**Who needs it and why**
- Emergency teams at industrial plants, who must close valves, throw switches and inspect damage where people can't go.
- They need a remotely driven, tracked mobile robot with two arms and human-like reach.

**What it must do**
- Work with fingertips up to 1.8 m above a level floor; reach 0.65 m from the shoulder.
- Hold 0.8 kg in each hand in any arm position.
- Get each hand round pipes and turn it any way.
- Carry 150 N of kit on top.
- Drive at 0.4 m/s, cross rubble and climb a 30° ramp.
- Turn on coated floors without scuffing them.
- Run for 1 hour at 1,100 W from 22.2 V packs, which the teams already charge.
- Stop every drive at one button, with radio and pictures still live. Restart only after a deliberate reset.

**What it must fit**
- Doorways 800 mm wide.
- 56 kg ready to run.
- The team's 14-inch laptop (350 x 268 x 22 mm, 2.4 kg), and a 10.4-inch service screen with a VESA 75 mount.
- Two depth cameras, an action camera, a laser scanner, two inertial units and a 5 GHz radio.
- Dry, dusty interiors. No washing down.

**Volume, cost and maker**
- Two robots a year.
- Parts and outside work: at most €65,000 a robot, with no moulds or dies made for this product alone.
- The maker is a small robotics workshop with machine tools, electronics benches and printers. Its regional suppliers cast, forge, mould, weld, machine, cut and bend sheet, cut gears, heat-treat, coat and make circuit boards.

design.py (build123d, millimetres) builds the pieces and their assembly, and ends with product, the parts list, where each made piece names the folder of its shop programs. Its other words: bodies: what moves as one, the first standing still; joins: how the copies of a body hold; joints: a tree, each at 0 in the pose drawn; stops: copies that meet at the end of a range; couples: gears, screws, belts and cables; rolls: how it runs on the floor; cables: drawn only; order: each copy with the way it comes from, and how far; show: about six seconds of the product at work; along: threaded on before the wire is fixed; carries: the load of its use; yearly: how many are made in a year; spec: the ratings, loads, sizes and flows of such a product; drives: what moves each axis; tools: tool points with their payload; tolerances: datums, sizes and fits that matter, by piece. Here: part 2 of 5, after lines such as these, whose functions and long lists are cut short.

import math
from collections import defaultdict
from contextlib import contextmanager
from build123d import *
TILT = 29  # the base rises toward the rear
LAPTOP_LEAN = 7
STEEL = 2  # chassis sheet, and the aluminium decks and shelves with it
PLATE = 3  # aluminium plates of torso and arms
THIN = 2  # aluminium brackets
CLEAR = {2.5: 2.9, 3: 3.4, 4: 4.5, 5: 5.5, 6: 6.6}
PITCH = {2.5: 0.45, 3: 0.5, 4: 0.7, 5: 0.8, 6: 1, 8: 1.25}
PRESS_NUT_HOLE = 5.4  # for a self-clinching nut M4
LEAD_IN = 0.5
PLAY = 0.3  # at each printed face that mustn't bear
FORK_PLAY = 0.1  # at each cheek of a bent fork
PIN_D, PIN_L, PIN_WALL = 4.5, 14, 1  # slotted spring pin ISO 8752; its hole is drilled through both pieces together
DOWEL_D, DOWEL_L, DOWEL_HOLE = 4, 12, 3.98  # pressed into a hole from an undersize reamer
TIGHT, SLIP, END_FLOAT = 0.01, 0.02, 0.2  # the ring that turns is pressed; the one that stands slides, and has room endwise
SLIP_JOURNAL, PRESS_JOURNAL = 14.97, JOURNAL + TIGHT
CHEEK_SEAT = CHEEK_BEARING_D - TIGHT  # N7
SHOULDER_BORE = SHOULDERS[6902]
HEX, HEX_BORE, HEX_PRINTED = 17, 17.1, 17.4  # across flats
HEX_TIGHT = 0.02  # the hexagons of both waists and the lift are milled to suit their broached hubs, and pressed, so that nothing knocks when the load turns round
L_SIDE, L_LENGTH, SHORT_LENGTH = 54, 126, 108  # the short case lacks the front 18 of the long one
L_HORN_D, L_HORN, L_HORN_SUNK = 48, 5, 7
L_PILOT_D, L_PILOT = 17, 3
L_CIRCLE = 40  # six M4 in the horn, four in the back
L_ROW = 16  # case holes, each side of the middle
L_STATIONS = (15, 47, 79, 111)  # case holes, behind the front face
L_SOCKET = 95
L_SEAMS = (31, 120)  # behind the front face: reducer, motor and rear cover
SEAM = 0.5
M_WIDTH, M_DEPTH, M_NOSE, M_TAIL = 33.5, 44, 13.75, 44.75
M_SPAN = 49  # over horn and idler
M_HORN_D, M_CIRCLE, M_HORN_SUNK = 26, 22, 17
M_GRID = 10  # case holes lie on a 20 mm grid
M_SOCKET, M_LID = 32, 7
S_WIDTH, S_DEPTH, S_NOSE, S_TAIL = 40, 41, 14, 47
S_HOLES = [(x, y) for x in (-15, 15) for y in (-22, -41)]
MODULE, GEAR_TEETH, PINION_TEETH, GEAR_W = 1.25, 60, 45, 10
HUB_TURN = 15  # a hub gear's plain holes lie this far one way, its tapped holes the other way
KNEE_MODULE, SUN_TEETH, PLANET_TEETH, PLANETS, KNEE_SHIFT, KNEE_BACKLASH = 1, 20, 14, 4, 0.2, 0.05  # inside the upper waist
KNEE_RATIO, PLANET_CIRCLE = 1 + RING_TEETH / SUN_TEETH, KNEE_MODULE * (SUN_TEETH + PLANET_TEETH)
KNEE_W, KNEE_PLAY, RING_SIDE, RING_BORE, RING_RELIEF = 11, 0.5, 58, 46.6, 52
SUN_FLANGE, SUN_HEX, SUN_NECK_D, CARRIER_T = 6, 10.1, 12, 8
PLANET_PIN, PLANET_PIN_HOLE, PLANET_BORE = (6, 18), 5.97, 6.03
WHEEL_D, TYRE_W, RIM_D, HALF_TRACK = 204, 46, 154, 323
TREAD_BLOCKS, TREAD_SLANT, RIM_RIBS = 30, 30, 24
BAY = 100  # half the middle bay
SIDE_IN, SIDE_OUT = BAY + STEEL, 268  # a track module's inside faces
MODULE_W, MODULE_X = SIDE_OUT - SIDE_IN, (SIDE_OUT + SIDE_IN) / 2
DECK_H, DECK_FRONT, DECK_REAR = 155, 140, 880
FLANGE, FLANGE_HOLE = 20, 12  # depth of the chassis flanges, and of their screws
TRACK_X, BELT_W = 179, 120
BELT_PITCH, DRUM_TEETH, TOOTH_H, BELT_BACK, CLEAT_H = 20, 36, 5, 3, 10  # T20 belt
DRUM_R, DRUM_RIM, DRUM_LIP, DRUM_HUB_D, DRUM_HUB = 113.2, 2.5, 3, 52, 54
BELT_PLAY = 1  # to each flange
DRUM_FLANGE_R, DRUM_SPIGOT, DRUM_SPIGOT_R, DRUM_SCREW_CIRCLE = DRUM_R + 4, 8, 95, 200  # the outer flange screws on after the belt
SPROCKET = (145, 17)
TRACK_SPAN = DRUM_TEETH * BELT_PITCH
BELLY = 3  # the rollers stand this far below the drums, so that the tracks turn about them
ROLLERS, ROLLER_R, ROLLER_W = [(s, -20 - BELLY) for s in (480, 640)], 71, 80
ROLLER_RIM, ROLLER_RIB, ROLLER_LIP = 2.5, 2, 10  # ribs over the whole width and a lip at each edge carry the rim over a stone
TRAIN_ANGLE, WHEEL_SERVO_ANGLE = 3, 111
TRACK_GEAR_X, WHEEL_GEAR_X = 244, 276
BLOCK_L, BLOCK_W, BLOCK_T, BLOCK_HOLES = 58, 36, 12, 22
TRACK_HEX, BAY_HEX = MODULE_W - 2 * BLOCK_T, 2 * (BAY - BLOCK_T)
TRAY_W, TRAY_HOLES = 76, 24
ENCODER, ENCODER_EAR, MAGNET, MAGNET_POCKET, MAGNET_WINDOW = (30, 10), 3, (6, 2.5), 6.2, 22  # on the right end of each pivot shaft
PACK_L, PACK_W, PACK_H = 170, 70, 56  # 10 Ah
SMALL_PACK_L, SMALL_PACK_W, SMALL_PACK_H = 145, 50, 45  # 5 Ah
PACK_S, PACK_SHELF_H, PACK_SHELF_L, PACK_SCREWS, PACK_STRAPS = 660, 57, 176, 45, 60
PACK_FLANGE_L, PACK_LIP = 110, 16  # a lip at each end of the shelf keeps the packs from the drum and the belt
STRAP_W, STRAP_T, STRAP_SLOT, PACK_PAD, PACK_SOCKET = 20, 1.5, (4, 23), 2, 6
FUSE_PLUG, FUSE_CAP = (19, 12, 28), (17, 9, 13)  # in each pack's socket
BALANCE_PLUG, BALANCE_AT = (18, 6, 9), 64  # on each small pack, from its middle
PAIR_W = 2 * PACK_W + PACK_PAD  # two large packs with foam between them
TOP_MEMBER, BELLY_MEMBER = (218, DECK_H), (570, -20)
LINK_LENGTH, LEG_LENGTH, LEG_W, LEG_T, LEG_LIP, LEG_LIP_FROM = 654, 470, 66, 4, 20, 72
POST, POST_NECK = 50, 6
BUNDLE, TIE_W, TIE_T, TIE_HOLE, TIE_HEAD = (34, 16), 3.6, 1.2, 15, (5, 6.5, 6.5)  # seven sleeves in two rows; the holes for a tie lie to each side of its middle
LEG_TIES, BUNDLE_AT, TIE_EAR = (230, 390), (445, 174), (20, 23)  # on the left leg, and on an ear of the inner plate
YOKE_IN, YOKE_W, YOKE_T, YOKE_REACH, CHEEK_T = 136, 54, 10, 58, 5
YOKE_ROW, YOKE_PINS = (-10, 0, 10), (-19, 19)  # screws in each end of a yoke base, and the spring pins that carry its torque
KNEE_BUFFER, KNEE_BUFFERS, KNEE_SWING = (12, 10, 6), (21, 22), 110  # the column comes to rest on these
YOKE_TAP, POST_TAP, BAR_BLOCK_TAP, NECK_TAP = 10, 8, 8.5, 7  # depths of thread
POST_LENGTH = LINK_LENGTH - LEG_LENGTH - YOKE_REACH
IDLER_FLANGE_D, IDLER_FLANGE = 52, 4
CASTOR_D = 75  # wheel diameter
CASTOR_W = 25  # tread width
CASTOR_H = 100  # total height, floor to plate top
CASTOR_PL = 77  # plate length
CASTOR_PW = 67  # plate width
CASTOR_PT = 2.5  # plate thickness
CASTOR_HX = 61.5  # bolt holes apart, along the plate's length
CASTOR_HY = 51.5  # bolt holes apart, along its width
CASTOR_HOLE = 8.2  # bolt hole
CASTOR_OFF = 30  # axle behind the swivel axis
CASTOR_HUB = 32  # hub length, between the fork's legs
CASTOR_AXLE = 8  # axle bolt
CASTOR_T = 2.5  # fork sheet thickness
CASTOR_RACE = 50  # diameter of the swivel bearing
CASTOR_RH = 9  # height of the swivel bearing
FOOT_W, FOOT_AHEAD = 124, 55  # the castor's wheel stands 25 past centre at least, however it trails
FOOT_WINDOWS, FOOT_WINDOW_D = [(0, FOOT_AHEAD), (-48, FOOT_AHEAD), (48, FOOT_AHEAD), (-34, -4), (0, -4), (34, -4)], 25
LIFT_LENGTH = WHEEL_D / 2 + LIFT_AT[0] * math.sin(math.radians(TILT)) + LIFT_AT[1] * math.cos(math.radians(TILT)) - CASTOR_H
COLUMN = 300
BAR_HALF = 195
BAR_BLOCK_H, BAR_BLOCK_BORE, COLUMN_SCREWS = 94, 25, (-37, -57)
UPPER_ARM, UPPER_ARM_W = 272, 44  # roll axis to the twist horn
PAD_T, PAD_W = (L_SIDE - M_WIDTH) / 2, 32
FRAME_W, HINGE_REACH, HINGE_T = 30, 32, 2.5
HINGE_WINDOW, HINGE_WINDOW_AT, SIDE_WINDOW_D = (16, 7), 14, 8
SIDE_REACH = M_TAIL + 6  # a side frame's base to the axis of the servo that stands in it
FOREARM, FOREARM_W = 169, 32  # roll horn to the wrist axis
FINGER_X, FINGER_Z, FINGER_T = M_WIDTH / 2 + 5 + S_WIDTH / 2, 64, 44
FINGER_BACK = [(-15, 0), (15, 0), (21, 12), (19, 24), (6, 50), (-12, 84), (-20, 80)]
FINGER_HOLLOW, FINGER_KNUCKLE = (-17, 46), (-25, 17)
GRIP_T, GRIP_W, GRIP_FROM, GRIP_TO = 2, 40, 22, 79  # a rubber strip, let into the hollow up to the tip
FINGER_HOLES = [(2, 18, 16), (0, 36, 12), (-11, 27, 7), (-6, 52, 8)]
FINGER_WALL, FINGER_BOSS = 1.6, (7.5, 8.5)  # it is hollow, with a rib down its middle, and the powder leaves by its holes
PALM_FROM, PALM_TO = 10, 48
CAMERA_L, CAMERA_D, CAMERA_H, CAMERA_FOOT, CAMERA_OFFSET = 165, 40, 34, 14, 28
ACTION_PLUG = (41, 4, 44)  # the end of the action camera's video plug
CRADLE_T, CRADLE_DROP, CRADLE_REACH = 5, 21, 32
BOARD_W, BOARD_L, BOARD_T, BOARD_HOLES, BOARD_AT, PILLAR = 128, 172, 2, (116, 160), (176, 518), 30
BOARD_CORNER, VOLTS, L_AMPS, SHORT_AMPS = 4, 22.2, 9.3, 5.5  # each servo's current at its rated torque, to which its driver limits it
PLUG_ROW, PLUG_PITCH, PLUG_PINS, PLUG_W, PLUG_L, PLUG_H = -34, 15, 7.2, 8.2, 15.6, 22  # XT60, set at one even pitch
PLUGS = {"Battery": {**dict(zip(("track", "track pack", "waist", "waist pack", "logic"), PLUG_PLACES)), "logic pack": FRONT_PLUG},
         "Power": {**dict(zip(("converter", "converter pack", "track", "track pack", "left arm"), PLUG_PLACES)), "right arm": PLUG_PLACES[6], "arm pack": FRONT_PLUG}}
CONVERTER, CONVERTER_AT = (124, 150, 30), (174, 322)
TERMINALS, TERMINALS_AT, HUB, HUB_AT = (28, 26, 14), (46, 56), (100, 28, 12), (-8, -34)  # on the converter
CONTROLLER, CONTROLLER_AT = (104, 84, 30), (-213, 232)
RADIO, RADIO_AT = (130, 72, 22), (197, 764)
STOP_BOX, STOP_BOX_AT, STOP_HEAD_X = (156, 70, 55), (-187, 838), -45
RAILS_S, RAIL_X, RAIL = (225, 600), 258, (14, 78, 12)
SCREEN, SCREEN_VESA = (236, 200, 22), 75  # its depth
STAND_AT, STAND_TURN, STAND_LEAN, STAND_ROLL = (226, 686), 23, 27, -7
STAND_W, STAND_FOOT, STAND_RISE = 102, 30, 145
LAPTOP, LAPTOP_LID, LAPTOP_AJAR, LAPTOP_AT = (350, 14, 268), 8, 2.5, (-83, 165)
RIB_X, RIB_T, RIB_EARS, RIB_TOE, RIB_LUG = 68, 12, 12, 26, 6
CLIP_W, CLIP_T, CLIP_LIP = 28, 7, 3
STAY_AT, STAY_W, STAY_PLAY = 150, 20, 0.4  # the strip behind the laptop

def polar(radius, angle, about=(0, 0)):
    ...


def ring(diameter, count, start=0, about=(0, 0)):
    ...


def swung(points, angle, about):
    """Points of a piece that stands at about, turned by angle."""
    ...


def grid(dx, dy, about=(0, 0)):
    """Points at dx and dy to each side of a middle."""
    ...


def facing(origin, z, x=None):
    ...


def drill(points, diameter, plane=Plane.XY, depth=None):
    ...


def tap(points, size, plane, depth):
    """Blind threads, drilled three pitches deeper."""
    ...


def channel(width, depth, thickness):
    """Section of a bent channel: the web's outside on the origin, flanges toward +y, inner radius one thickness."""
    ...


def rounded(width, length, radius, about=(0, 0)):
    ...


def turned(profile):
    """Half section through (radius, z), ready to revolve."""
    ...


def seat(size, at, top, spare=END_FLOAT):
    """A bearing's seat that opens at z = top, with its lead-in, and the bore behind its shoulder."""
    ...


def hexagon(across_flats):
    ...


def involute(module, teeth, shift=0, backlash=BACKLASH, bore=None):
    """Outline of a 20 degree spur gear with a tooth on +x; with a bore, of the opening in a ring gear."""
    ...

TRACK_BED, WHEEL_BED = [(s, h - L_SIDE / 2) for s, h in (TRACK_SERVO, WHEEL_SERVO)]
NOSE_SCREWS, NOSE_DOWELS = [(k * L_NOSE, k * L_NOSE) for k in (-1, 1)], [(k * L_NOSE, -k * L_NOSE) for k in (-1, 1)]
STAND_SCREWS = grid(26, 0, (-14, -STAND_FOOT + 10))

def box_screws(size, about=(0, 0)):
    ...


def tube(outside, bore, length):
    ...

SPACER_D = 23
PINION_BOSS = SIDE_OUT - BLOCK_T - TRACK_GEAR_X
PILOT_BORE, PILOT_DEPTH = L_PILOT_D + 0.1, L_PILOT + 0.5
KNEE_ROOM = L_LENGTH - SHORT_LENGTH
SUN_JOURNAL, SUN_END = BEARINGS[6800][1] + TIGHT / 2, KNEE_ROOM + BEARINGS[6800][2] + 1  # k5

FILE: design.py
def make_sun_shaft():
    r = SUN_JOURNAL / 2
    with BuildPart() as shaft:
        Cylinder(L_HORN_D / 2, SUN_FLANGE, align=(Align.CENTER, Align.CENTER, Align.MIN))
        Cylinder(SUN_NECK_D / 2, SUN_FLANGE + KNEE_PLAY, align=(Align.CENTER, Align.CENTER, Align.MIN))  # the sun is pressed up to it
        extrude(hexagon(SUN_HEX + HEX_TIGHT), KNEE_ROOM)
        revolve(turned([(0, KNEE_ROOM), (r, KNEE_ROOM), (r, SUN_END - LEAD_IN), (r - LEAD_IN, SUN_END), (0, SUN_END)]))
        drill([(0, 0)], PILOT_BORE, depth=PILOT_DEPTH)
        with Locations(Plane.XY.offset(SUN_FLANGE)), Locations(*ring(L_CIRCLE, 6)):
            CounterSinkHole(CLEAR[4] / 2, COUNTERSINK / 2, counter_sink_angle=90)
    return shaft.part


def make_sun_gear():
    with BuildPart() as gear:
        extrude(involute(KNEE_MODULE, SUN_TEETH, -KNEE_SHIFT, KNEE_BACKLASH), KNEE_W)
        extrude(hexagon(SUN_HEX), KNEE_W, mode=Mode.SUBTRACT)
    return gear.part


def make_planet_gear():
    with BuildPart() as gear:
        extrude(involute(KNEE_MODULE, PLANET_TEETH, KNEE_SHIFT, KNEE_BACKLASH), KNEE_W)
        drill([(0, 0)], PLANET_BORE)
    return gear.part


DRUM_SPACER = TRACK_X - DRUM_HUB / 2 - GEAR_W - SIDE_IN - BLOCK_T - PLAY
REAR_SPACER = DRUM_SPACER + PINION_BOSS
PIVOT_SPACER = BAY - BLOCK_T - YOKE_IN / 2 - LEG_T - PLAY


def hex_spacer(length):
    Cylinder(SPACER_D / 2, length, align=(Align.CENTER, Align.CENTER, Align.MIN))
    extrude(hexagon(HEX_PRINTED), length, mode=Mode.SUBTRACT)


def make_drum_spacer():
    with BuildPart() as spacer:
        hex_spacer(DRUM_SPACER)
    return spacer.part


def make_rear_spacer():
    with BuildPart() as spacer:
        hex_spacer(REAR_SPACER)
    return spacer.part


def make_pivot_spacer():
    with BuildPart() as spacer:
        tube(SPACER_D, HEX_PRINTED, PIVOT_SPACER)
    return spacer.part


def belt_tooth(root, tip, height):
    """A T20 tooth on +x, standing inward from the drum's rim."""
    return Face(Wire.make_polygon([(DRUM_R + 1, -root / 2), (DRUM_R + 1, root / 2), (DRUM_R - height, tip / 2), (DRUM_R - height, -tip / 2)]))


DRUM_INSIDE, DRUM_EDGE = DRUM_R - TOOTH_H - DRUM_RIM, BELT_W / 2 + BELT_PLAY
DRUM_SCREWS = ring(DRUM_SCREW_CIRCLE, 6)
INSERT_HOLE, INSERT_DEPTH = {2.5: 3.5, 3: 4}, 7


def make_track_drum():
    """Its inner side, toward -z, has the fixed flange."""
    inside, edge, web, lip = DRUM_INSIDE, DRUM_EDGE, 1.5, BELT_W / 2 + DRUM_LIP
    half = [(0, DRUM_HUB / 2), (DRUM_HUB_D / 2, DRUM_HUB / 2), (DRUM_HUB_D / 2, web), (inside, web)]
    with BuildPart() as drum:
        revolve(turned([*half, (inside, edge), (DRUM_R, edge), (DRUM_R, -edge), (DRUM_FLANGE_R, -edge), (DRUM_FLANGE_R, -lip), (inside, -lip), *[(r, -z) for r, z in half[::-1]]]))
        with BuildSketch():  # ribs
            with PolarLocations((inside + DRUM_HUB_D / 2) / 2, 6):
                Rectangle(inside - DRUM_HUB_D / 2 + 2, 3)
        extrude(amount=DRUM_HUB / 2 - 4, both=True)
        bosses = Plane.XY.offset(lip - DRUM_SPIGOT)
        with BuildSketch(bosses), PolarLocations(DRUM_SCREW_CIRCLE / 2 + 1, 6):
            RectangleRounded(12, 10, 1)
        extrude(amount=-INSERT_DEPTH - 2)
        drill(DRUM_SCREWS, INSERT_HOLE[3], bosses, INSERT_DEPTH)
        with BuildSketch(), PolarLocations(0, DRUM_TEETH):
            add(belt_tooth(11.5, 7, TOOTH_H + 0.3))
        extrude(amount=edge, both=True, mode=Mode.SUBTRACT)
        drill(ring(142, 6, 30), 56)
        drill(ring(L_CIRCLE - 3, 3, HUB_TURN + 60), 10)
        drill(ring(L_CIRCLE, 3, HUB_TURN), CLEAR[4])
        extrude(hexagon(HEX_PRINTED), DRUM_HUB, both=True, mode=Mode.SUBTRACT)
    return drum.part


def make_drum_flange():
    """Its outside on z = 0; its spigot enters the drum's rim, and the screw heads lie sunk, clear of the idler gears."""
    spigot, lip = DRUM_INSIDE - PLAY, BELT_PLAY - DRUM_LIP
    with BuildPart() as flange:
        revolve(turned([(DRUM_SPIGOT_R, 0), (DRUM_SPIGOT_R, -DRUM_SPIGOT), (spigot - 1, -DRUM_SPIGOT), (spigot, 1 - DRUM_SPIGOT), (spigot, lip), (DRUM_FLANGE_R, lip), (DRUM_FLANGE_R, 0)]))
        with Locations(*DRUM_SCREWS):
            CounterBoreHole(CLEAR[3] / 2, 3.25, DRUM_SPIGOT / 2)
    return flange.part


def make_road_roller():
    inside, web, shift = ROLLER_R - ROLLER_RIM, 1.5, TRACK_X - MODULE_X
    with BuildPart() as roller:
        with Locations((0, 0, shift)):
            Cylinder(ROLLER_R, ROLLER_W)
            Cylinder(inside, ROLLER_W - 2 * ROLLER_RIM, mode=Mode.SUBTRACT)
            Cylinder(inside - ROLLER_LIP, ROLLER_W, mode=Mode.SUBTRACT)
            Cylinder(inside, 2 * web)
        with BuildSketch(Plane.XY.offset(shift)):  # ribs
            for angle in (0, 60, 120):
                Rectangle(2 * inside + 2, ROLLER_RIB, rotation=angle)
        extrude(amount=ROLLER_W / 2, both=True)
        Cylinder(SPACER_D / 2, TRACK_HEX - 2 * PLAY)
        drill(ring(90, 6, 30), 32, Plane.XY.offset(shift + web), 2 * web)
        extrude(hexagon(HEX_PRINTED), TRACK_HEX, both=True, mode=Mode.SUBTRACT)
    return roller.part


# ================================================================ lower link, lift leg, yokes and torso
HUB_PINS = ring(L_CIRCLE, 3)


def leg_pins(length):
    return [*HUB_PINS, *[(x, length - YOKE_T / 2) for x in YOKE_PINS]]


def leg(length):
    """A channel along y from its pivot, the web's outside on z = 0 and the lips up."""
    extrude(facing((0, length - YOKE_T - 2, 0), (0, -1, 0)) * channel(LEG_W, LEG_LIP, LEG_T), length - YOKE_T - 2 - LEG_LIP_FROM)
    Box(LEG_W - 4 * LEG_T - 1, length, LEG_T, align=(Align.CENTER, Align.MIN, Align.MIN))
    Cylinder(LEG_W / 2, LEG_T, align=(Align.CENTER, Align.CENTER, Align.MIN))
    drill([(0, 0)], SPACER_D - 2.5)
    drill(ring(L_CIRCLE, 6, 90), CLEAR[4])
    drill([(x, length - YOKE_T / 2) for x in YOKE_ROW], CLEAR[4])
    drill(leg_pins(length), PIN_D)


def make_link_leg():
    with BuildPart() as part:
        leg(LEG_LENGTH)
        drill([p for y in LEG_TIES for p in grid(TIE_HOLE, 0, (0, y))], CLEAR[4])
    return part.part


def make_lift_leg():
    with BuildPart() as part:
        leg(LIFT_LENGTH)
        drill([(0, y) for y in (120, 180, 240)], 28)
    return part.part


def end_threads():
    for k in (-1, 1):
        tap([(y, YOKE_T / 2) for y in YOKE_ROW], 4, Plane.YZ.offset(k * YOKE_IN / 2), YOKE_TAP)
        drill([(y, YOKE_T / 2) for y in YOKE_PINS], PIN_D, Plane.YZ.offset(k * YOKE_IN / 2), YOKE_TAP + 1)


def make_yoke_base():
    with BuildPart() as base:
        Box(YOKE_IN, YOKE_W, YOKE_T, align=(Align.CENTER, Align.CENTER, Align.MIN))
        drill([(0, 0)], PILOT_BORE)
        drill(ring(L_CIRCLE, 6), CLEAR[4])
        drill(grid(41, 0), 22)
        end_threads()
    return base.part


def make_castor_foot():
    """Its front edge is the heel that the base starts to rise on, until the castor takes over."""
    with BuildPart() as foot:
        with Locations((0, -YOKE_W / 2, 0)):
            Box(YOKE_IN, FOOT_W, YOKE_T, align=(Align.CENTER, Align.MIN, Align.MIN))
        drill(grid(CASTOR_HY / 2, CASTOR_HX / 2, (0, FOOT_AHEAD)), 8)
        drill(FOOT_WINDOWS, FOOT_WINDOW_D)
        end_threads()
    return foot.part


def make_link_post():
    with BuildPart() as post:
        with Locations((0, 0, POST_NECK / 2)):
            Box(POST, POST, POST_LENGTH - POST_NECK)
        Cylinder(L_HORN_D / 2, POST_LENGTH)
        drill([(0, 0)], BAR_BLOCK_BORE)
        for k in (-1, 1):
            tap(ring(L_CIRCLE, 6), 4, Plane.XY.offset(k * POST_LENGTH / 2), POST_TAP)
    return post.part


CHEEK_HOLES, CHEEK_PINS = [[(YOKE_T / 2 - YOKE_REACH, y) for y in row] for row in (YOKE_ROW, YOKE_PINS)]


def cheek():
    with BuildSketch() as outline:
        Circle(YOKE_W / 2)
        Rectangle(YOKE_REACH + CHEEK_T / 2, YOKE_W, align=(Align.MAX, Align.CENTER))
        with Locations(*CHEEK_HOLES):
            Circle(CLEAR[4] / 2, mode=Mode.SUBTRACT)
    return outline.sketch


def make_drive_cheek():
    with BuildPart() as part:
        extrude(cheek(), CHEEK_T)
        drill([(0, 0)], PILOT_BORE + 0.2)
        drill(ring(L_CIRCLE, 6), CLEAR[4])
        drill(CHEEK_PINS, PIN_D)
    return part.part


def make_carrier_cheek():
    """The upper waist's drive cheek carries the planets; its inner face is the top."""
    with BuildPart() as part:
        extrude(cheek(), CARRIER_T)
        seat(6800, (0, 0), CARRIER_T)
        drill(ring(PLANET_CIRCLE, PLANETS), PLANET_PIN_HOLE)
        drill(CHEEK_PINS, PIN_D)
    return part.part


def make_idler_cheek():
    with BuildPart() as part:
        extrude(cheek(), CHEEK_T)
        with Locations((0, 0, CHEEK_T)):
            CounterSinkHole(CHEEK_SEAT / 2, CHEEK_SEAT / 2 + LEAD_IN, counter_sink_angle=90)
    return part.part


IDLER_GAP = YOKE_IN - L_LENGTH - L_HORN
SERVO_STUB = IDLER_GAP + CHEEK_T + 1
COUNTERSINK = 9


def make_servo_stub():
    r, end = PRESS_JOURNAL / 2, SERVO_STUB
    with BuildPart() as stub:
        revolve(turned([(0, 0), (IDLER_FLANGE_D / 2, 0), (IDLER_FLANGE_D / 2, IDLER_FLANGE), (L_PILOT_D / 2, IDLER_FLANGE), (L_PILOT_D / 2, IDLER_GAP), (r, IDLER_GAP),
                        (r, end - LEAD_IN), (r - LEAD_IN, end), (0, end)]))
        with Locations(Plane.XY.offset(IDLER_FLANGE)), Locations(*ring(L_CIRCLE, 4, 45)):
            CounterSinkHole(CLEAR[4] / 2, COUNTERSINK / 2, counter_sink_angle=90)
    return stub.part


def strip(width, start, end):
    """A plate along y with eased corners."""
    return rounded(width, end - start, 2, (0, (start + end) / 2))


BAR_SCREWS = [p for k in (-1, 1) for back in L_STATIONS[:2] for p in grid(0, L_ROW, (k * (BAR_HALF - back), 0))] + grid(L_ROW, L_ROW)
COVER_SCREWS = [p for k in (-1, 1) for back in L_STATIONS[::3] for p in grid(0, L_ROW, (k * (BAR_HALF - back), 0))]
COLUMN_TOP_SCREWS = [p for z in COLUMN_SCREWS for p in grid(L_ROW, 0, (0, COLUMN + z))]
BAR_BLOCK_SCREWS = [*grid(L_ROW, L_ROW), *[(x, y - COLUMN) for x, y in COLUMN_TOP_SCREWS]]
BAR_BLOCK_WAYS = [(0, 0), (0, L_SIDE - BAR_BLOCK_H)]
TWIST_Z = UPPER_ARM - M_SPAN / 2


def make_column_plate():
    with BuildPart() as plate:
        extrude(strip(L_SIDE, -L_SIDE / 2, COLUMN - L_SIDE / 2), PLATE)
        drill([*grid(L_ROW, L_ROW), *COLUMN_TOP_SCREWS], CLEAR[4])
        drill([p for y in (110, 225) for p in grid(L_ROW, 0, (0, y))], CLEAR[3])  # for cable ties
    return plate.part


def make_bar_plate():
    with BuildPart() as plate:
        extrude(strip(2 * BAR_HALF, -L_SIDE / 2, L_SIDE / 2), PLATE)
        drill(BAR_SCREWS, CLEAR[4])
    return plate.part


def make_bar_cover():
    with BuildPart() as plate:
        extrude(strip(2 * BAR_HALF, -L_SIDE / 2 - PLATE, L_SIDE / 2 + PLATE), THIN)
        drill(COVER_SCREWS, CLEAR[4])
        drill(ring(M_CIRCLE, 4, 45), CLEAR[2.5])
        drill([*grid(48, 0), *grid(BAR_HALF - L_SOCKET, 0)], 26)  # cable ways
    return plate.part


def make_bar_block():
    with BuildPart() as block:
        with Locations((0, 0, L_SIDE / 2)):
            Box(L_SIDE, L_SIDE, BAR_BLOCK_H, align=(Align.CENTER, Align.CENTER, Align.MAX))
        drill(BAR_BLOCK_WAYS, BAR_BLOCK_BORE, Plane.YZ)
        for k in (-1, 1):
            tap(BAR_BLOCK_SCREWS, 4, Plane.XZ.offset(k * L_SIDE / 2), BAR_BLOCK_TAP)
        tap(ring(M_CIRCLE, 4, 45), 2.5, Plane.XY.offset(L_SIDE / 2), NECK_TAP)
    return block.part


# ================================================================ arms, hands and head
def make_upper_arm_plate():
    with BuildPart() as plate:
        extrude(strip(UPPER_ARM_W, -L_SIDE / 2, TWIST_Z + M_DEPTH / 2), PLATE)
        drill(grid(L_ROW, L_ROW), CLEAR[4])
        drill(grid(L_ROW / 3, L_ROW), CLEAR[3])  # they fill up the two rows
        drill(grid(M_GRID, M_GRID, (0, TWIST_Z)), CLEAR[2.5])
        drill([p for y in (70, 170) for p in grid(M_GRID, 0, (0, y))], CLEAR[3])  # for cable ties
    return plate.part


def make_twist_pad():
    with BuildPart() as pad:
        with BuildSketch():
            RectangleRounded(PAD_W, PAD_W, 3)
        extrude(amount=PAD_T)
        drill(grid(M_GRID, M_GRID), CLEAR[2.5])
    return pad.part


def make_hinge_frame():
    with BuildPart() as frame:
        extrude(Plane.XZ * channel(M_SPAN + 2 * (FORK_PLAY + HINGE_T), HINGE_REACH + FRAME_W, HINGE_T), FRAME_W / 2, both=True)
        with BuildSketch(Plane.YZ):
            Rectangle(FRAME_W, HINGE_REACH, align=(Align.CENTER, Align.MIN))
            with Locations((0, HINGE_REACH)):
                Circle(FRAME_W / 2)
            with Locations((0, HINGE_REACH)):
                Circle(4.5, mode=Mode.SUBTRACT)
            with Locations((0, HINGE_WINDOW_AT)):
                RectangleRounded(*HINGE_WINDOW, 1.5, mode=Mode.SUBTRACT)
        extrude(amount=M_SPAN, both=True, mode=Mode.INTERSECT)
        drill(ring(M_CIRCLE, 4, 45, (0, HINGE_REACH)), CLEAR[2.5], Plane.YZ)
        drill([*ring(M_CIRCLE, 4), *grid(M_GRID, M_GRID)], CLEAR[2.5])
    return frame.part


SIDE_HOLES = grid(M_GRID, M_GRID, (0, SIDE_REACH - 2 * M_GRID))


def make_side_frame():
    with BuildPart() as frame:
        extrude(Plane.XZ * channel(M_WIDTH + 2 * (FORK_PLAY + THIN), SIDE_REACH - 5, THIN), FRAME_W / 2, both=True)
        drill(SIDE_HOLES, CLEAR[2.5], Plane.YZ)
        drill([(0, SIDE_REACH - 2 * M_GRID)], SIDE_WINDOW_D, Plane.YZ)
        drill(ring(M_CIRCLE, 4, 45), CLEAR[2.5])
    return frame.part


FOREARM_SCREWS = [*grid(M_GRID, M_GRID, (0, M_SPAN / 2)), *grid(M_GRID, M_GRID, (0, FOREARM - 2 * M_GRID))]


def make_forearm_plate():
    with BuildPart() as plate:
        extrude(strip(FOREARM_W, (M_SPAN - M_DEPTH) / 2, FOREARM + 2), THIN)
        drill(FOREARM_SCREWS, CLEAR[2.5])
    return plate.part


def make_palm_bracket():
    """Its web lies on the wrist servo's side, about that servo's middle; its flanges hold a finger servo."""
    centre = (PALM_FROM + PALM_TO - M_SPAN) / 2
    with BuildPart() as bracket:
        extrude(facing((0, centre, 0), (0, -1, 0)) * channel(S_DEPTH + 2 * (FORK_PLAY + THIN), FINGER_X + S_WIDTH / 2 - M_WIDTH / 2, THIN), (PALM_TO - PALM_FROM) / 2, both=True)
        drill(grid(M_GRID, M_GRID), CLEAR[2.5])
        drill([(FINGER_Z - M_SPAN / 2 + y, FINGER_X - M_WIDTH / 2 + x) for x, y in S_HOLES], CLEAR[2.5], Plane.YZ)
        with BuildSketch(Plane.YZ), Locations((FINGER_Z - M_SPAN / 2 - M_SOCKET, FINGER_X - M_WIDTH / 2)):  # for the servo's plugs
            RectangleRounded(12, 22, 2)
        extrude(amount=S_DEPTH, both=True, mode=Mode.SUBTRACT)
    return bracket.part


FINGER_CURVE = Edge.make_three_point_arc(FINGER_BACK[-1], FINGER_HOLLOW, FINGER_KNUCKLE)


def finger_section():
    with BuildSketch() as section:
        with BuildLine():
            Polyline(FINGER_KNUCKLE, *FINGER_BACK)
            add(FINGER_CURVE)
        make_face()
    return section.sketch


def grip_section():
    """A strip of the finger's hollow, in the finger's x and z."""
    with BuildSketch() as section:
        with Locations(FINGER_CURVE.arc_center):
            Circle(FINGER_CURVE.radius + GRIP_T)
            Circle(FINGER_CURVE.radius, mode=Mode.SUBTRACT)
        with Locations((FINGER_HOLLOW[0], GRIP_FROM)):
            Rectangle(FINGER_T, GRIP_TO - GRIP_FROM, align=(Align.CENTER, Align.MIN), mode=Mode.INTERSECT)
    return Plane.XZ * section.sketch


def make_grip_strip():
    with BuildPart() as strip:
        extrude(grip_section(), GRIP_W / 2, both=True)
    return strip.part


def make_finger():
    with BuildPart() as finger:
        extrude(Plane.XZ * finger_section(), FINGER_T / 2, both=True)
        fillet(finger.edges().filter_by(Axis.Y).filter_by_position(Axis.Z, 1, 100), 2)
        extrude(grip_section(), FINGER_T / 2, both=True, mode=Mode.SUBTRACT)
        with BuildSketch(Plane.XZ) as inside:
            add(finger_section())
            offset(amount=-FINGER_WALL, kind=Kind.INTERSECTION)
            with Locations(FINGER_CURVE.arc_center):
                Circle(FINGER_CURVE.radius + GRIP_T + FINGER_WALL, mode=Mode.SUBTRACT)
        for k in (-1, 1):
            extrude(Pos(Y=k * FINGER_WALL / 2) * inside.sketch, (FINGER_T - 3 * FINGER_WALL) / 2, dir=(0, k, 0), mode=Mode.SUBTRACT)
        with Locations(*ring(M_CIRCLE, 4)):
            Cylinder(FINGER_BOSS[0] / 2, FINGER_BOSS[1], align=(Align.CENTER, Align.CENTER, Align.MIN))
        for x, z, diameter in FINGER_HOLES:
            drill([(x, z)], diameter, Plane.XZ)
        drill(ring(M_CIRCLE, 4), INSERT_HOLE[2.5], depth=INSERT_DEPTH)
    return finger.part


def make_camera_cradle():
    """On the roll servo's horn at z = 0; the shelf reaches forward along z."""
    with BuildPart() as cradle:
        with BuildSketch():
            Circle(FRAME_W / 2 + 3)
            Rectangle(FRAME_W + 6, CRADLE_DROP, align=(Align.CENTER, Align.MAX))
        extrude(amount=CRADLE_T)
        with Locations((0, -CRADLE_DROP, 0)):
            Box(FRAME_W + 6, CRADLE_T, CRADLE_REACH + 18, align=(Align.CENTER, Align.MAX, Align.MIN))
        fillet(cradle.edges().filter_by(Axis.X).filter_by_position(Axis.Z, CRADLE_T - 1, CRADLE_T + 1), 4)
        drill(ring(M_CIRCLE, 4, 45), CLEAR[2.5])
        drill(ring(M_CIRCLE, 4, 0, (0, CRADLE_REACH)), CLEAR[2.5], Plane.XZ)
    return cradle.part


# ================================================================ fittings on the base
def on(frame, origin, z=(0, 0, 1), x=None):
    return frame * facing(origin, z, x).location


BASE = Pos(0, 0, WHEEL_D / 2) * Rot(TILT, 0, 0)
DECK = BASE * Pos(0, 0, DECK_H)
LAPTOP_FRAME = Pos(0, *LAPTOP_AT) * Rot(-LAPTOP_LEAN, 0, 0)
RIB_FEET = [LAPTOP_FRAME.inverse() * BASE * Pos(0, *member) for member in (WHEEL_BED, TOP_MEMBER)]
TOE_FACE = -LAPTOP[1] - LAPTOP_LID - CLIP_LIP - 1
RIB_SPINE, RIB_FOOT = 14, 6
RIB_TOP = LAPTOP[2] + PLAY
TOP_CLIP, TOE_CLIP = LAPTOP[1] + PLAY + RIB_SPINE / 2, RIB_SPINE / 2  # a clip's screw to its lip

def make_laptop_rib():
    """In the laptop's frame: a spine with a toe, a foot and a lug on the nose member, and a stay to the top member."""
    low, high = [(foot.position.Y, foot.position.Z) for foot in RIB_FEET]
    slope, front = TILT + LAPTOP_LEAN, TOE_FACE - RIB_SPINE
    lug = swung([(-TRAY_W / 2 - RIB_LUG, 0), (-TRAY_W / 2 - RIB_LUG, -FLANGE), (-TRAY_W / 2, -FLANGE), (-TRAY_W / 2, 0)], slope, low)
    with BuildPart() as rib:
        with BuildSketch(Plane.YZ):
            Polygon((0, 0), (TOE_FACE, 0), (TOE_FACE, RIB_TOE), (front, RIB_TOE), (front, -10), *lug, polar(20, slope, low), (RIB_SPINE, 50),
                    (RIB_SPINE, RIB_TOP), (0, RIB_TOP), align=None)
            Polygon(polar(-25, slope, high), polar(15, slope, high), polar(12, slope + 90, polar(10, slope, high)), (RIB_SPINE / 2, 225), (RIB_SPINE / 2, 200), align=None)
        extrude(amount=RIB_T / 2, both=True)
        for foot in RIB_FEET:
            with Locations(foot):
                Box(2 * RIB_EARS + 12, 28, RIB_FOOT, align=(Align.CENTER, Align.CENTER, Align.MIN))
            drill(grid(RIB_EARS, 0), CLEAR[4], Plane(foot), RIB_FOOT + 1)
        drill([(0, 0)], CLEAR[4], Plane(RIB_FEET[0] * facing((0, -TRAY_W / 2, -FLANGE_HOLE), (0, 1, 0)).location), RIB_LUG + 1)
        for y, z in ((RIB_SPINE / 2, RIB_TOP), (TOE_FACE - TOE_CLIP, RIB_TOE)):
            drill([(0, y)], INSERT_HOLE[3], Plane.XY.offset(z), INSERT_DEPTH)
        drill([(0, STAY_AT)], INSERT_HOLE[3], Plane.XZ.offset(-RIB_SPINE), INSERT_DEPTH)
    return rib.part


def make_laptop_stay():
    """It joins the two ribs, and its bent ends keep the laptop from sliding sideways."""
    with BuildPart() as stay:
        extrude(Plane.XZ * channel(LAPTOP[0] + 2 * (THIN + STAY_PLAY), THIN + RIB_SPINE + LAPTOP[1] - 4, THIN), STAY_W / 2, both=True)
        drill(grid(RIB_X, 0), CLEAR[3])
    return stay.part


def clip(reach, lip):
    with Locations((0, -RIB_SPINE / 2, 0)):
        Box(CLIP_W, RIB_SPINE / 2 + reach + lip, CLIP_T, align=(Align.CENTER, Align.MIN, Align.MIN))
    with Locations((0, reach, 0)):
        Box(CLIP_W, lip, CLIP_T, align=(Align.CENTER, Align.MIN, Align.MAX))
    drill([(0, 0)], CLEAR[3])


def make_top_clip():
    with BuildPart() as part:
        clip(TOP_CLIP, CLIP_LIP)
        fillet(part.edges().filter_by(Axis.Y).group_by(Axis.Z)[-1], 3)
    return part.part


def make_toe_clip():
    with BuildPart() as part:
        clip(TOE_CLIP, CLIP_LIP - 0.5)
        fillet(part.edges().filter_by(Axis.Y).group_by(Axis.Z)[-1], 3)
    return part.part


def make_edge_rail():
    with BuildPart() as rail:
        Box(*RAIL, align=(Align.CENTER, Align.CENTER, Align.MIN))
        chamfer(rail.edges().group_by(Axis.Z)[-1], 1.5)
        with Locations(*grid(0, 12)):  # cable ties pass under it
            Box(RAIL[0], 6, 5, mode=Mode.SUBTRACT)
        drill(grid(0, RAIL[1] / 2 - 10), INSERT_HOLE[3], depth=INSERT_DEPTH)
    return rail.part


STAND_BACK = Rot(90 - STAND_LEAN, 0, 0)  # the stand's underside, beyond its bend
VESA_FRAME = STAND_BACK * Pos(0, STAND_RISE, PLATE) * Rot(0, 0, STAND_ROLL)


def make_screen_stand():
    with BuildPart() as stand:
        with BuildSketch(Plane.YZ) as section:
            with BuildLine():
                top, miter = polar(STAND_RISE + 58, 90 - STAND_LEAN), PLATE * math.tan(math.radians(45 - STAND_LEAN / 2))
                Polyline((-STAND_FOOT, 0), (0, 0), top, polar(PLATE, 180 - STAND_LEAN, top), (-miter, PLATE), (-STAND_FOOT, PLATE), close=True)
            make_face()
            fillet(section.vertices().sort_by_distance((0, 0, 0))[0], 2 * PLATE)
            fillet(section.vertices().sort_by_distance((-miter, PLATE, 0))[0], PLATE)
        extrude(amount=STAND_W / 2, both=True)
        drill(STAND_SCREWS, PRESS_NUT_HOLE, depth=PLATE + 1)
        drill(grid(SCREEN_VESA / 2, SCREEN_VESA / 2), CLEAR[4], Plane(VESA_FRAME), PLATE + 1)  # VESA 75
        drill([(0, 0)], 56, Plane(VESA_FRAME), PLATE + 1)
    return stand.part


def board(name):
    extrude(rounded(BOARD_W, BOARD_L, BOARD_CORNER), BOARD_T)
    drill(grid(BOARD_HOLES[0] / 2, BOARD_HOLES[1] / 2), 3.2)
    drill([p for at in PLUGS[name].values() for p in grid(0, PLUG_PINS / 2, at)], 4.5)


def make_battery_board():
    with BuildPart() as part:
        board("Battery")
    return part.part


def make_power_board():
    with BuildPart() as part:
        board("Power")
    return part.part


# ================================================================ bought units
# Their outsides only, with the holes and sockets that the robot uses
UP = (Align.CENTER, Align.CENTER, Align.MIN)
DOWN = (Align.CENTER, Align.CENTER, Align.MAX)
L_SIDES = [facing(Vector(z) * L_SIDE / 2, z, Vector(0, 0, 1).cross(Vector(z))) for z in ((1, 0, 0), (-1, 0, 0), (0, 1, 0), (0, -1, 0))]
L_HORN_HOLES = [(Plane.XY, ring(L_CIRCLE, 6), 4, 8)]
M_CASE_HOLES = [(facing((k * M_WIDTH / 2, 0, 0), (k, 0, 0)), [(y * M_GRID, z * M_GRID) for y in (1, -1, -3) for z in (-1, 1)], 2.5, 7.5) for k in (-1, 1)]
M_HORN_HOLES = [(facing((0, 0, k * M_SPAN / 2), (0, 0, k)), ring(M_CIRCLE, 8), 2.5, 6) for k in (-1, 1)]
S_CASE_HOLES = [(facing((0, 0, k * S_DEPTH / 2), (0, 0, k)), [(x, k * y) for x, y in S_HOLES], 2.5, 6) for k in (-1, 1)]
UNDERSIDE = facing((0, 0, 0), (0, 0, -1))
FOOT_HOLES = [(UNDERSIDE, ring(M_CIRCLE, 4), 2.5, 6)]
SCREEN_HOLES = [(UNDERSIDE, grid(SCREEN_VESA / 2, SCREEN_VESA / 2), 4, 8)]
PILLAR_HOLES = [(plane, [(0, 0)], 3, 8) for plane in (UNDERSIDE, Plane.XY.offset(PILLAR))]


def large_holes(length):
    stations = [back - L_LENGTH + length for back in L_STATIONS if back > L_LENGTH - length]
    sides = [(plane, [(x, -L_HORN - back) for x in (-L_ROW, L_ROW) for back in stations], 4, 8.5) for plane in L_SIDES]
    return [*sides, (facing((0, 0, -L_HORN - length), (0, 0, -1)), ring(L_CIRCLE, 4, 45), 4, 9.5), (Plane.XY.offset(-L_HORN), NOSE_SCREWS, 4, 8.5)]


def box_holes(size):
    return [(UNDERSIDE, box_screws(size), 3, 7)]


def thread_holes(holes):
    for plane, points, size, depth in holes:
        drill(points, size, plane, depth)


def threads(holes):
    return [{"male": False, "d": size, "pitch": PITCH[size], "from": tuple(plane.from_local_coords((*p, 0))), "to": tuple(plane.from_local_coords((*p, -depth)))}
            for plane, points, size, depth in holes for p in points]


def make_large_servo(length=L_LENGTH):
    front = L_LENGTH - length - L_HORN  # of the long case
    with BuildPart() as case:
        with Locations((0, 0, -L_HORN)):
            Box(L_SIDE, L_SIDE, length, align=DOWN)
            chamfer(case.edges().filter_by(Axis.Z), 2.5)
            Hole(L_HORN_D / 2 + 0.2, L_HORN_SUNK + 0.2)
        thread_holes(large_holes(length))
        drill(NOSE_DOWELS, DOWEL_D + SLIP, Plane.XY.offset(-L_HORN), DOWEL_L / 2 + 1)
        with Locations(*[(0, k * L_SIDE / 2, front - L_SOCKET) for k in (-1, 1)]):  # power and bus sockets
            Box(20, 4, 12, mode=Mode.SUBTRACT)
        with BuildSketch(*[Plane.XY.offset(front - back) for back in L_SEAMS]):
            Rectangle(L_SIDE, L_SIDE)
            Rectangle(L_SIDE - 2 * SEAM, L_SIDE - 2 * SEAM, mode=Mode.SUBTRACT)
        extrude(amount=SEAM, mode=Mode.SUBTRACT)
    return case.part


def make_large_horn():
    with BuildPart() as horn:
        Cylinder(L_HORN_D / 2, L_HORN + L_HORN_SUNK, align=DOWN)
        Cylinder(L_PILOT_D / 2, L_PILOT, align=UP)
        chamfer(horn.edges().group_by(Axis.Z)[-1], LEAD_IN)
        thread_holes(L_HORN_HOLES)
    return horn.part


def servo_case(width, depth, nose, tail):
    with Locations((0, (nose - tail) / 2)):
        case = Box(width, nose + tail, depth, mode=Mode.PRIVATE)
    add(case.chamfer(2, None, case.edges().filter_by(Axis.Z)))
    drill([(0, 0)], 8.4)
    for k in (-1, 1):
        drill([(0, 0)], M_HORN_D + 0.4, Plane.XY.offset(k * depth / 2), depth / 2 - M_HORN_SUNK + 0.2)
    with Locations((0, -M_SOCKET, -depth / 2)):  # two bus sockets
        Box(22, 8, 4, mode=Mode.SUBTRACT)
    with BuildSketch(*[Plane.XY.offset(k * (depth / 2 - M_LID)) for k in (-1, 1)]) as seams, Locations((0, (nose - tail) / 2)):  # the seams of its two lids
        Rectangle(width, nose + tail)
        Rectangle(width - 2 * SEAM, nose + tail - 2 * SEAM, mode=Mode.SUBTRACT)
    extrude(seams.sketch, SEAM / 2, both=True, mode=Mode.SUBTRACT)


def make_medium_servo():
    with BuildPart() as case:
        servo_case(M_WIDTH, M_DEPTH, M_NOSE, M_TAIL)
        thread_holes(M_CASE_HOLES)
    return case.part


def make_small_servo():
    with BuildPart() as case:
        servo_case(S_WIDTH, S_DEPTH, S_NOSE, S_TAIL)
        thread_holes(S_CASE_HOLES)
    return case.part


def make_servo_horn():
    with BuildPart() as horn:
        half = [(M_HORN_D / 2 - 0.3, M_SPAN / 2), (M_HORN_D / 2, M_SPAN / 2 - LEAD_IN), (M_HORN_D / 2, M_HORN_SUNK), (4, M_HORN_SUNK)]
        revolve(turned([(0, M_SPAN / 2), *half, *[(r, -z) for r, z in half[::-1]], (0, -M_SPAN / 2)]))
        thread_holes(M_HORN_HOLES)
    return horn.part


def make_belt():
    """About the front drum; the drums stand at TRAIN_ANGLE, and so do the teeth that lie in them."""
    lead, (first, last) = BELT_PITCH * TRAIN_ANGLE * DRUM_TEETH / 360, [s - SPROCKET[0] for s, _ in ROLLERS]
    run = [lead + n * BELT_PITCH for n in range(DRUM_TEETH)]
    wrap = [Location((TRACK_SPAN, 0), TRAIN_ANGLE - 90 + 360 * n / DRUM_TEETH) for n in range(DRUM_TEETH // 2)]
    places = [Location((x, -BELLY * min(x / first, 1, (TRACK_SPAN - x) / (TRACK_SPAN - last))), -90) for x in run] + wrap
    places += [Location((TRACK_SPAN, 0), 180) * place for place in [Location((x, 0), -90) for x in run] + wrap]
    back, tooth = DRUM_R + BELT_BACK, belt_tooth(10.5, 6.2, TOOTH_H)
    cleat = Face(Wire.make_polygon([(back - 1, -9), (back + CLEAT_H, -5), (back + CLEAT_H, 5), (back - 1, 9)]))
    with BuildPart() as belt:
        with BuildSketch(Plane.XY.offset(-BELT_W / 2)):
            for r, mode in ((back, Mode.ADD), (DRUM_R, Mode.SUBTRACT)):
                with Locations((TRACK_SPAN / 2, 0)):
                    SlotCenterToCenter(TRACK_SPAN, 2 * r, mode=mode)
                Polygon((0, -r), (first, -r - BELLY), (last, -r - BELLY), (TRACK_SPAN, -r), align=None, mode=mode)
            add([place * tooth for place in places] + [place * cleat for place in places[::2]])
        extrude(amount=BELT_W)
    return belt.part


def make_tyre():
    r, bead = WHEEL_D / 2, RIM_D / 2 - 4
    with BuildPart() as tyre:
        with BuildSketch(Plane.XZ) as section:
            with Locations(((r + bead) / 2, 0)):
                Rectangle(r - bead, TYRE_W)
            fillet(section.vertices().group_by(Axis.X)[-1], 18)
            fillet(section.vertices().group_by(Axis.X)[0], 8)
            with Locations(*grid(0, 6, (r, 0))):
                Rectangle(4, 2, mode=Mode.SUBTRACT)
        revolve()
        for k in (-1, 1):  # tread: blocks on the shoulders, a zigzag on the crown
            with Locations((0, 0, k * 15)), PolarLocations(r, TREAD_BLOCKS, 3 + 3 * k):
                Box(14, 2.5, 12, mode=Mode.SUBTRACT)
            with PolarLocations(r, TREAD_BLOCKS, 3 + 3 * k):
                Box(4, 2, 16, rotation=(k * TREAD_SLANT, 0, 0), mode=Mode.SUBTRACT)
    return tyre.part


def make_rim():
    """About the tyre's middle; its hub reaches inward to the pinion."""
    bead, edge, hub_out = RIM_D / 2 - 4, TYRE_W / 2 - 2, WHEEL_GEAR_X + GEAR_W + DRUM_HUB - HALF_TRACK
    with BuildPart() as rim:
        half = [(bead - 9, 3), (bead - 7, edge), (bead, edge)]
        revolve(turned([(SHOULDER_BORE / 2, hub_out), (DRUM_HUB_D / 2 - 1, hub_out), (DRUM_HUB_D / 2 - 1, 3), *half, *[(r, -z) for r, z in half[::-1]],
                        (DRUM_HUB_D / 2 - 1, -3), (DRUM_HUB_D / 2 - 1, hub_out - DRUM_HUB), (SHOULDER_BORE / 2, hub_out - DRUM_HUB)]))
        with BuildSketch(), PolarLocations(45, RIM_RIBS, 15):
            Rectangle(44, 2.5)
        extrude(amount=12, both=True)
        drill(ring(L_CIRCLE, 6), CLEAR[4])
    return rim.part


def make_castor_plate():
    with BuildPart() as plate:
        with Locations((0, 0, -CASTOR_PT / 2)):
            Box(CASTOR_PL, CASTOR_PW, CASTOR_PT)
        fillet(plate.edges().filter_by(Axis.Z), 2.5 * CASTOR_PT)
        with GridLocations(CASTOR_HX, CASTOR_HY, 2, 2):
            Hole(CASTOR_HOLE / 2)
        with Locations((0, 0, -CASTOR_PT)):  # upper ball race
            Cone(0.36 * CASTOR_RACE, 0.46 * CASTOR_RACE, 0.45 * CASTOR_RH, rotation=(180, 0, 0), align=(Align.CENTER, Align.CENTER, Align.MIN))
        floor = CASTOR_PT + CASTOR_RH + CASTOR_T
        with Locations((0, 0, -floor / 2 - 0.2)):  # king pin, riveted under the fork
            Cylinder(CASTOR_AXLE / 2 + 1, floor + 0.4 - CASTOR_PT)
        with Locations((0, 0, -floor - 0.2)):
            Cone(0.8 * CASTOR_AXLE + 1, 0.6 * CASTOR_AXLE, 0.3 * CASTOR_AXLE, rotation=(180, 0, 0), align=(Align.CENTER, Align.CENTER, Align.MIN))
        Cylinder(0.8 * CASTOR_AXLE, CASTOR_PT, mode=Mode.SUBTRACT)  # the pin's head lies sunk in the plate
    return plate.part


def make_castor_fork():
    top, axle = -CASTOR_PT - CASTOR_RH, CASTOR_D / 2 - CASTOR_H
    with BuildPart() as fork:
        with BuildSketch(Plane.YZ):  # bent sheet: a crown and two legs
            with Locations((0, top - CASTOR_H)):
                RectangleRounded(CASTOR_HUB + 2 * CASTOR_T, 2 * CASTOR_H, 2.5 * CASTOR_T)
                RectangleRounded(CASTOR_HUB, 2 * CASTOR_H - 2 * CASTOR_T, 1.5 * CASTOR_T, mode=Mode.SUBTRACT)
        extrude(amount=2 * CASTOR_D, both=True)
        with BuildSketch(Plane.XZ):  # outline from the side
            with Locations((-CASTOR_OFF, axle)):
                Circle(1.3 * CASTOR_AXLE)
            with Locations((0, top - CASTOR_RH / 2)):
                Rectangle(CASTOR_RACE, CASTOR_RH)
            make_hull()
        extrude(amount=CASTOR_D, both=True, mode=Mode.INTERSECT)
        with Locations((0, 0, top)):  # lower ball race
            Cone(CASTOR_RACE / 2, 0.46 * CASTOR_RACE, 0.5 * CASTOR_RH, align=(Align.CENTER, Align.CENTER, Align.MIN))
        with Locations((0, 0, top)):
            Cylinder(CASTOR_AXLE / 2 + 1.1, 3 * CASTOR_RH, mode=Mode.SUBTRACT)
        with Locations(Location((-CASTOR_OFF, 0, axle), (90, 0, 0))):
            Cylinder(CASTOR_AXLE / 2, CASTOR_HUB + 2 * CASTOR_T + 1.6 * CASTOR_AXLE)
        for side in (-1, 1):  # bolt head and nut
            with BuildSketch(Plane((-CASTOR_OFF, side * (CASTOR_HUB / 2 + CASTOR_T), axle), (1, 0, 0), (0, side, 0))):
                RegularPolygon(0.8 * CASTOR_AXLE, 6, major_radius=False)
            extrude(amount=0.65 * CASTOR_AXLE)
    return fork.part


def make_castor_wheel():
    with BuildPart() as wheel:
        with Locations(Location((-CASTOR_OFF, 0, CASTOR_D / 2 - CASTOR_H), (90, 0, 0))):
            Cylinder(CASTOR_D / 2, CASTOR_W)
        fillet(wheel.edges().filter_by(GeomType.CIRCLE), 0.16 * CASTOR_W)
        for side in (-1, 1):
            with Locations(Location((-CASTOR_OFF, side * CASTOR_W / 2, CASTOR_D / 2 - CASTOR_H), (90, 0, 0))):
                Cylinder(0.38 * CASTOR_D, 0.06 * CASTOR_W, mode=Mode.SUBTRACT)  # the rim lies in from the tread
                Cylinder(0.33 * CASTOR_D, 0.6 * CASTOR_W, mode=Mode.SUBTRACT)
        with Locations(Location((-CASTOR_OFF, 0, CASTOR_D / 2 - CASTOR_H), (90, 0, 0))):
            Cylinder(0.9 * CASTOR_AXLE + 2, CASTOR_HUB - 0.4)
            Cylinder(CASTOR_AXLE / 2 + 0.1, 2 * CASTOR_HUB, mode=Mode.SUBTRACT)
    return wheel.part


def soft_box(size, radius):
    """A case on z = 0 with all its edges rounded."""
    box = Box(*size, align=UP, mode=Mode.PRIVATE)
    add(box.fillet(radius, box.edges()))


def lid_seam(size, radius, lid):
    """Round a soft box, where its lid meets its tray."""
    with BuildSketch(Plane.XY.offset(size[2] - lid)) as seam:
        Rectangle(*size[:2])
        RectangleRounded(size[0] - 2 * SEAM, size[1] - 2 * SEAM, radius - SEAM, mode=Mode.SUBTRACT)
    extrude(seam.sketch, -2 * SEAM, mode=Mode.SUBTRACT)


def lithium_pack(width, length, height):
    soft_box((width, length, height), 4)
    with Locations((0, -length / 2, height / 2)):  # XT60 socket: the pack comes out, and its lead stays
        Box(PLUG_L, 2 * PACK_SOCKET, PLUG_W)


def make_large_pack():
    with BuildPart() as pack:
        lithium_pack(PACK_W, PACK_L, PACK_H)
    return pack.part


def make_small_pack():
    with BuildPart() as pack:
        lithium_pack(SMALL_PACK_W, SMALL_PACK_L, SMALL_PACK_H)
    return pack.part


def make_fuse_plug():
    """XT60: it goes on a pack's socket, so that no lead lies between the pack and its fuse."""
    with BuildPart() as plug:
        Box(*FUSE_PLUG, align=UP)
        fillet(plug.edges().filter_by(Axis.Z), 1.5)
        with Locations((0, FUSE_PLUG[1] / 2, (FUSE_PLUG[2] + PACK_SOCKET) / 2)):  # the fuse's cover
            Box(*FUSE_CAP, align=(Align.CENTER, Align.MIN, Align.CENTER))
        Box(PLUG_L, PLUG_W, PACK_SOCKET, align=UP, mode=Mode.SUBTRACT)
    return plug.part


def make_balance_plug():
    with BuildPart() as plug:
        Box(*BALANCE_PLUG, align=UP)
        with Locations(*grid(BALANCE_PLUG[0] / 2 - 2, 0, (0, BALANCE_PLUG[1] / 2))):  # keys
            Box(1, 1.6, BALANCE_PLUG[2], align=UP)
    return plug.part


def make_tie(sheet, height=BUNDLE[1]):
    """Closed round the bundle, and through two holes in the sheet under it; its tail is cut off."""
    with BuildPart() as tie:
        with BuildSketch(Plane.XZ):
            for grown, mode in ((TIE_T, Mode.ADD), (0, Mode.SUBTRACT)):
                with Locations((0, height / 2)):
                    RectangleRounded(BUNDLE[0] + 2 * grown, height + 2 * grown, height / 4 + grown, mode=mode)
                with Locations((0, -sheet - grown)):
                    Rectangle(2 * (TIE_HOLE + grown) - TIE_T, height, align=(Align.CENTER, Align.MIN), mode=mode)
        extrude(amount=TIE_W / 2, both=True)
        with Locations((BUNDLE[0] / 2, 0, height / 2)):
            Box(*TIE_HEAD, align=(Align.MIN, Align.CENTER, Align.CENTER))
    return tie.part


def make_large_pad():
    with BuildPart() as pad:
        Box(2 * PACK_W - 4, PACK_L - 4, PACK_PAD, align=UP)
    return pad.part


LIP_PAD = (PACK_SHELF_L - PACK_L) / 2 - STEEL


def make_lip_pad():
    with BuildPart() as pad:
        Box(PAIR_W, LIP_PAD, PACK_LIP - 1, align=UP)
    return pad.part


def make_divider_pad():
    with BuildPart() as pad:
        Box(PACK_PAD, PACK_L - 8, PACK_H - 8)
    return pad.part


def make_small_pad():
    with BuildPart() as pad:
        Box(SMALL_PACK_W - 4, SMALL_PACK_L - 4, PACK_PAD, align=UP)
    return pad.part


def strap(width, height, under):
    """A closed band round a pack on z = 0 and the sheet under it."""
    with BuildSketch(Plane.XZ) as band:
        with Locations((0, (height - under) / 2)):
            RectangleRounded(width + 2 * STRAP_T, height + under + 2 * STRAP_T, STRAP_T + 0.2)
            Rectangle(width, height + under, mode=Mode.SUBTRACT)
    return band.sketch


def make_long_strap():
    with BuildPart() as part:
        extrude(strap(PAIR_W, PACK_PAD + PACK_H, STEEL), STRAP_W / 2, both=True)
    return part.part


def make_deck_strap():
    with BuildPart() as part:
        extrude(strap(SMALL_PACK_W, PACK_PAD + SMALL_PACK_H, STEEL), STRAP_W / 2, both=True)
    return part.part


def make_column_strap():
    with BuildPart() as part:
        extrude(strap(L_SIDE, PACK_PAD + SMALL_PACK_H, PLATE), STRAP_W / 2, both=True)
    return part.part


def make_laptop():
    with BuildPart() as laptop:
        Box(*LAPTOP, align=(Align.CENTER, Align.MAX, Align.MIN))
        with Locations(Location((0, -LAPTOP[1], 0), (LAPTOP_AJAR, 0, 0))), Locations((0, 0, 1)):
            Box(LAPTOP[0], LAPTOP_LID, LAPTOP[2], align=(Align.CENTER, Align.MAX, Align.MIN))
        with Locations((0, -LAPTOP[1], 8)):  # hinge
            Cylinder(5, LAPTOP[0] - 60, rotation=(0, 90, 0))
    return laptop.part


def make_depth_camera():
    """The foot's screw circle at the origin, looking toward -y."""
    middle, front = CAMERA_FOOT + CAMERA_H / 2, Plane.XZ.offset(CAMERA_D / 2)
    with BuildPart() as camera:
        with BuildSketch(Plane.XZ), Locations((-CAMERA_OFFSET, middle)):
            RectangleRounded(CAMERA_L, CAMERA_H, 13)
        extrude(amount=CAMERA_D / 2, both=True)
        fillet(camera.faces().filter_by(Axis.Y).edges(), 3)
        with BuildSketch(front), Locations((-CAMERA_OFFSET, middle)):  # the window lies sunk in its bezel
            RectangleRounded(CAMERA_L - 8, CAMERA_H - 8, 9)
        extrude(amount=-1, mode=Mode.SUBTRACT)
        with BuildSketch(Plane.XY.offset(middle)), Locations((-CAMERA_OFFSET, 4)):  # the seam between its two shells
            Rectangle(CAMERA_L, CAMERA_D)
            Rectangle(CAMERA_L - 2 * SEAM, CAMERA_D, mode=Mode.SUBTRACT)
        extrude(amount=SEAM, both=True, mode=Mode.SUBTRACT)
        foot = extrude(rounded(86, CAMERA_D - 4, 10, (8 - CAMERA_OFFSET, 0)), CAMERA_FOOT - 3, mode=Mode.PRIVATE)
        add(foot.fillet(3, foot.faces().filter_by(Axis.Z).edges()))
        with Locations((-CAMERA_OFFSET, 0, 0)):
            Box(40, 20, middle, align=UP)
        lenses = [(x - CAMERA_OFFSET, middle) for x in (-38, 12, 38)]  # projector and two lenses
        drill(lenses, 15, front, 4)
        with Locations(front.offset(-8)), Locations(*lenses):
            Sphere(6.5)
        thread_holes(FOOT_HOLES)
    return camera.part


def make_action_camera():
    front, lens = Plane.XZ.offset(16), (13, 56)
    with BuildPart() as camera:
        with Locations((0, 0, 26)):
            Box(66, 32, 49, align=UP)
        fillet(camera.edges(), 5)
        extrude(front * rounded(58, 41, 3, (0, 50.5)), -1.5, mode=Mode.SUBTRACT)  # the lip of its frame
        extrude(front.offset(-2) * rounded(28, 26, 5, lens), 8)
        drill([lens], 16, front.offset(6), 1.5)
        extrude(front * rounded(17, 20, 1.5, (-17, 54)), -2.5, mode=Mode.SUBTRACT)  # display
        extrude(Plane.XY.offset(75) * rounded(44, 26, 4, (0, 2)), 3)  # latch of its frame
        extrude(Plane.XY.offset(78) * rounded(44, 18, 4, (0, 6)), 4)
        extrude(Plane.YZ.offset(33) * rounded(12, 8, 3, ACTION_PLUG[1:]), ACTION_PLUG[0] - 33)
        extrude(rounded(38, 44, 5, (0, 4)), 3)  # adhesive base, with the rails and the buckle
        with Locations(*grid(15, 0, (0, 4))):
            Box(4, 34, 10, align=UP)
        Box(22, 30, 7, align=UP)
        Box(16, 15, 27, align=UP)  # two-prong mount
        with Locations(Plane.YZ), Locations((0, 18, -14)):  # M5 thumb screw
            Cylinder(4, 52)
            with Locations((0, 0, -22)):
                Cylinder(7, 12)
                with PolarLocations(8, 6):
                    Cylinder(2.5, 12, mode=Mode.SUBTRACT)
    return camera.part


def make_scanner():
    with BuildPart() as scanner:
        with BuildSketch():
            RectangleRounded(62, 62, 6)
        extrude(amount=42)
        revolve(turned([(0, 42), (29, 42), (29, 50), (24, 50), (27, 72), (27, 85), (24, 88), (0, 88)]))
        thread_holes(FOOT_HOLES)
    return scanner.part


def make_inertial_unit():
    with BuildPart() as unit:
        Box(28, 28, THIN, align=UP)
        Box(12, 12, 8, align=UP)
        drill(grid(M_GRID, M_GRID)[::3], CLEAR[2.5])
    return unit.part


def make_converter():
    with BuildPart() as case:
        soft_box(CONVERTER, 2)
        lid_seam(CONVERTER, 2, 10)
        with Locations(*[(18 * n, 0, CONVERTER[2]) for n in range(-2, 3)]):  # cooling grooves
            Box(3, CONVERTER[1], 10, mode=Mode.SUBTRACT)
        with Locations((*TERMINALS_AT, CONVERTER[2])):  # the cover of its input terminals
            Box(*TERMINALS, align=UP)
        thread_holes(box_holes(CONVERTER))
    return case.part


def make_usb_hub():
    with BuildPart() as case:
        soft_box(HUB, 2)
        with Locations(*[(22 * n - 11, HUB[1] / 2, HUB[2] / 2) for n in range(-1, 3)]):
            Box(13, 4, 6, mode=Mode.SUBTRACT)
    return case.part


def make_encoder():
    """Its ears take the two screws of a bearing block."""
    with BuildPart() as case:
        with BuildSketch():
            SlotCenterToCenter(2 * BLOCK_HOLES, 14)
        extrude(amount=ENCODER_EAR)
        Cylinder(ENCODER[0] / 2, ENCODER[1], align=UP)
        drill(grid(BLOCK_HOLES, 0), CLEAR[5])
    return case.part


def make_magnet():
    with BuildPart() as magnet:
        Cylinder(MAGNET[0] / 2, MAGNET[1], align=UP)
    return magnet.part


def make_knee_buffer():
    with BuildPart() as buffer:
        Box(*KNEE_BUFFER, align=UP)
    return buffer.part


def make_controller():
    with BuildPart() as case:
        soft_box(CONTROLLER, 3)
        lid_seam(CONTROLLER, 3, 6)
        for width, length, middle in ((12, 46, (-22, 14)), (22, 18, (2, 28))):  # its pin header and a module lie in windows of the lid
            extrude(Plane.XY.offset(CONTROLLER[2]) * rounded(width, length, 1.5, middle), -3, mode=Mode.SUBTRACT)
        with Locations(*[(20 * n - 10, CONTROLLER[1] / 2, 15) for n in range(-1, 3)]):  # bus and supply sockets
            Box(14, 4, 10, mode=Mode.SUBTRACT)
        thread_holes(box_holes(CONTROLLER))
    return case.part


def make_radio():
    with BuildPart() as case:
        soft_box(RADIO, 4)
        thread_holes(box_holes(RADIO))
    return case.part


def make_stop_box():
    with BuildPart() as case:
        soft_box(STOP_BOX, 5)
        lid_seam(STOP_BOX, 5, 18)
        with Locations(*grid(STOP_HEAD_X, 0)):
            Cylinder(15, STOP_BOX[2] + 6, align=UP)
        with Locations((-STOP_HEAD_X, 0, STOP_BOX[2] + 6)):  # reset button
            Cylinder(11, 2, align=UP)
        with Locations((0, 0, STOP_BOX[2])):  # key switch
            Cylinder(14, 8, align=UP)
            Box(2, 9, 8, align=UP, mode=Mode.SUBTRACT)
        thread_holes(box_holes(STOP_BOX))
    return case.part


def make_stop_head():
    with BuildPart() as head:
        revolve(turned([(0, 0), (10, 0), (10, 6), (20, 9), (20, 16), (13, 20), (0, 21)]))
    return head.part
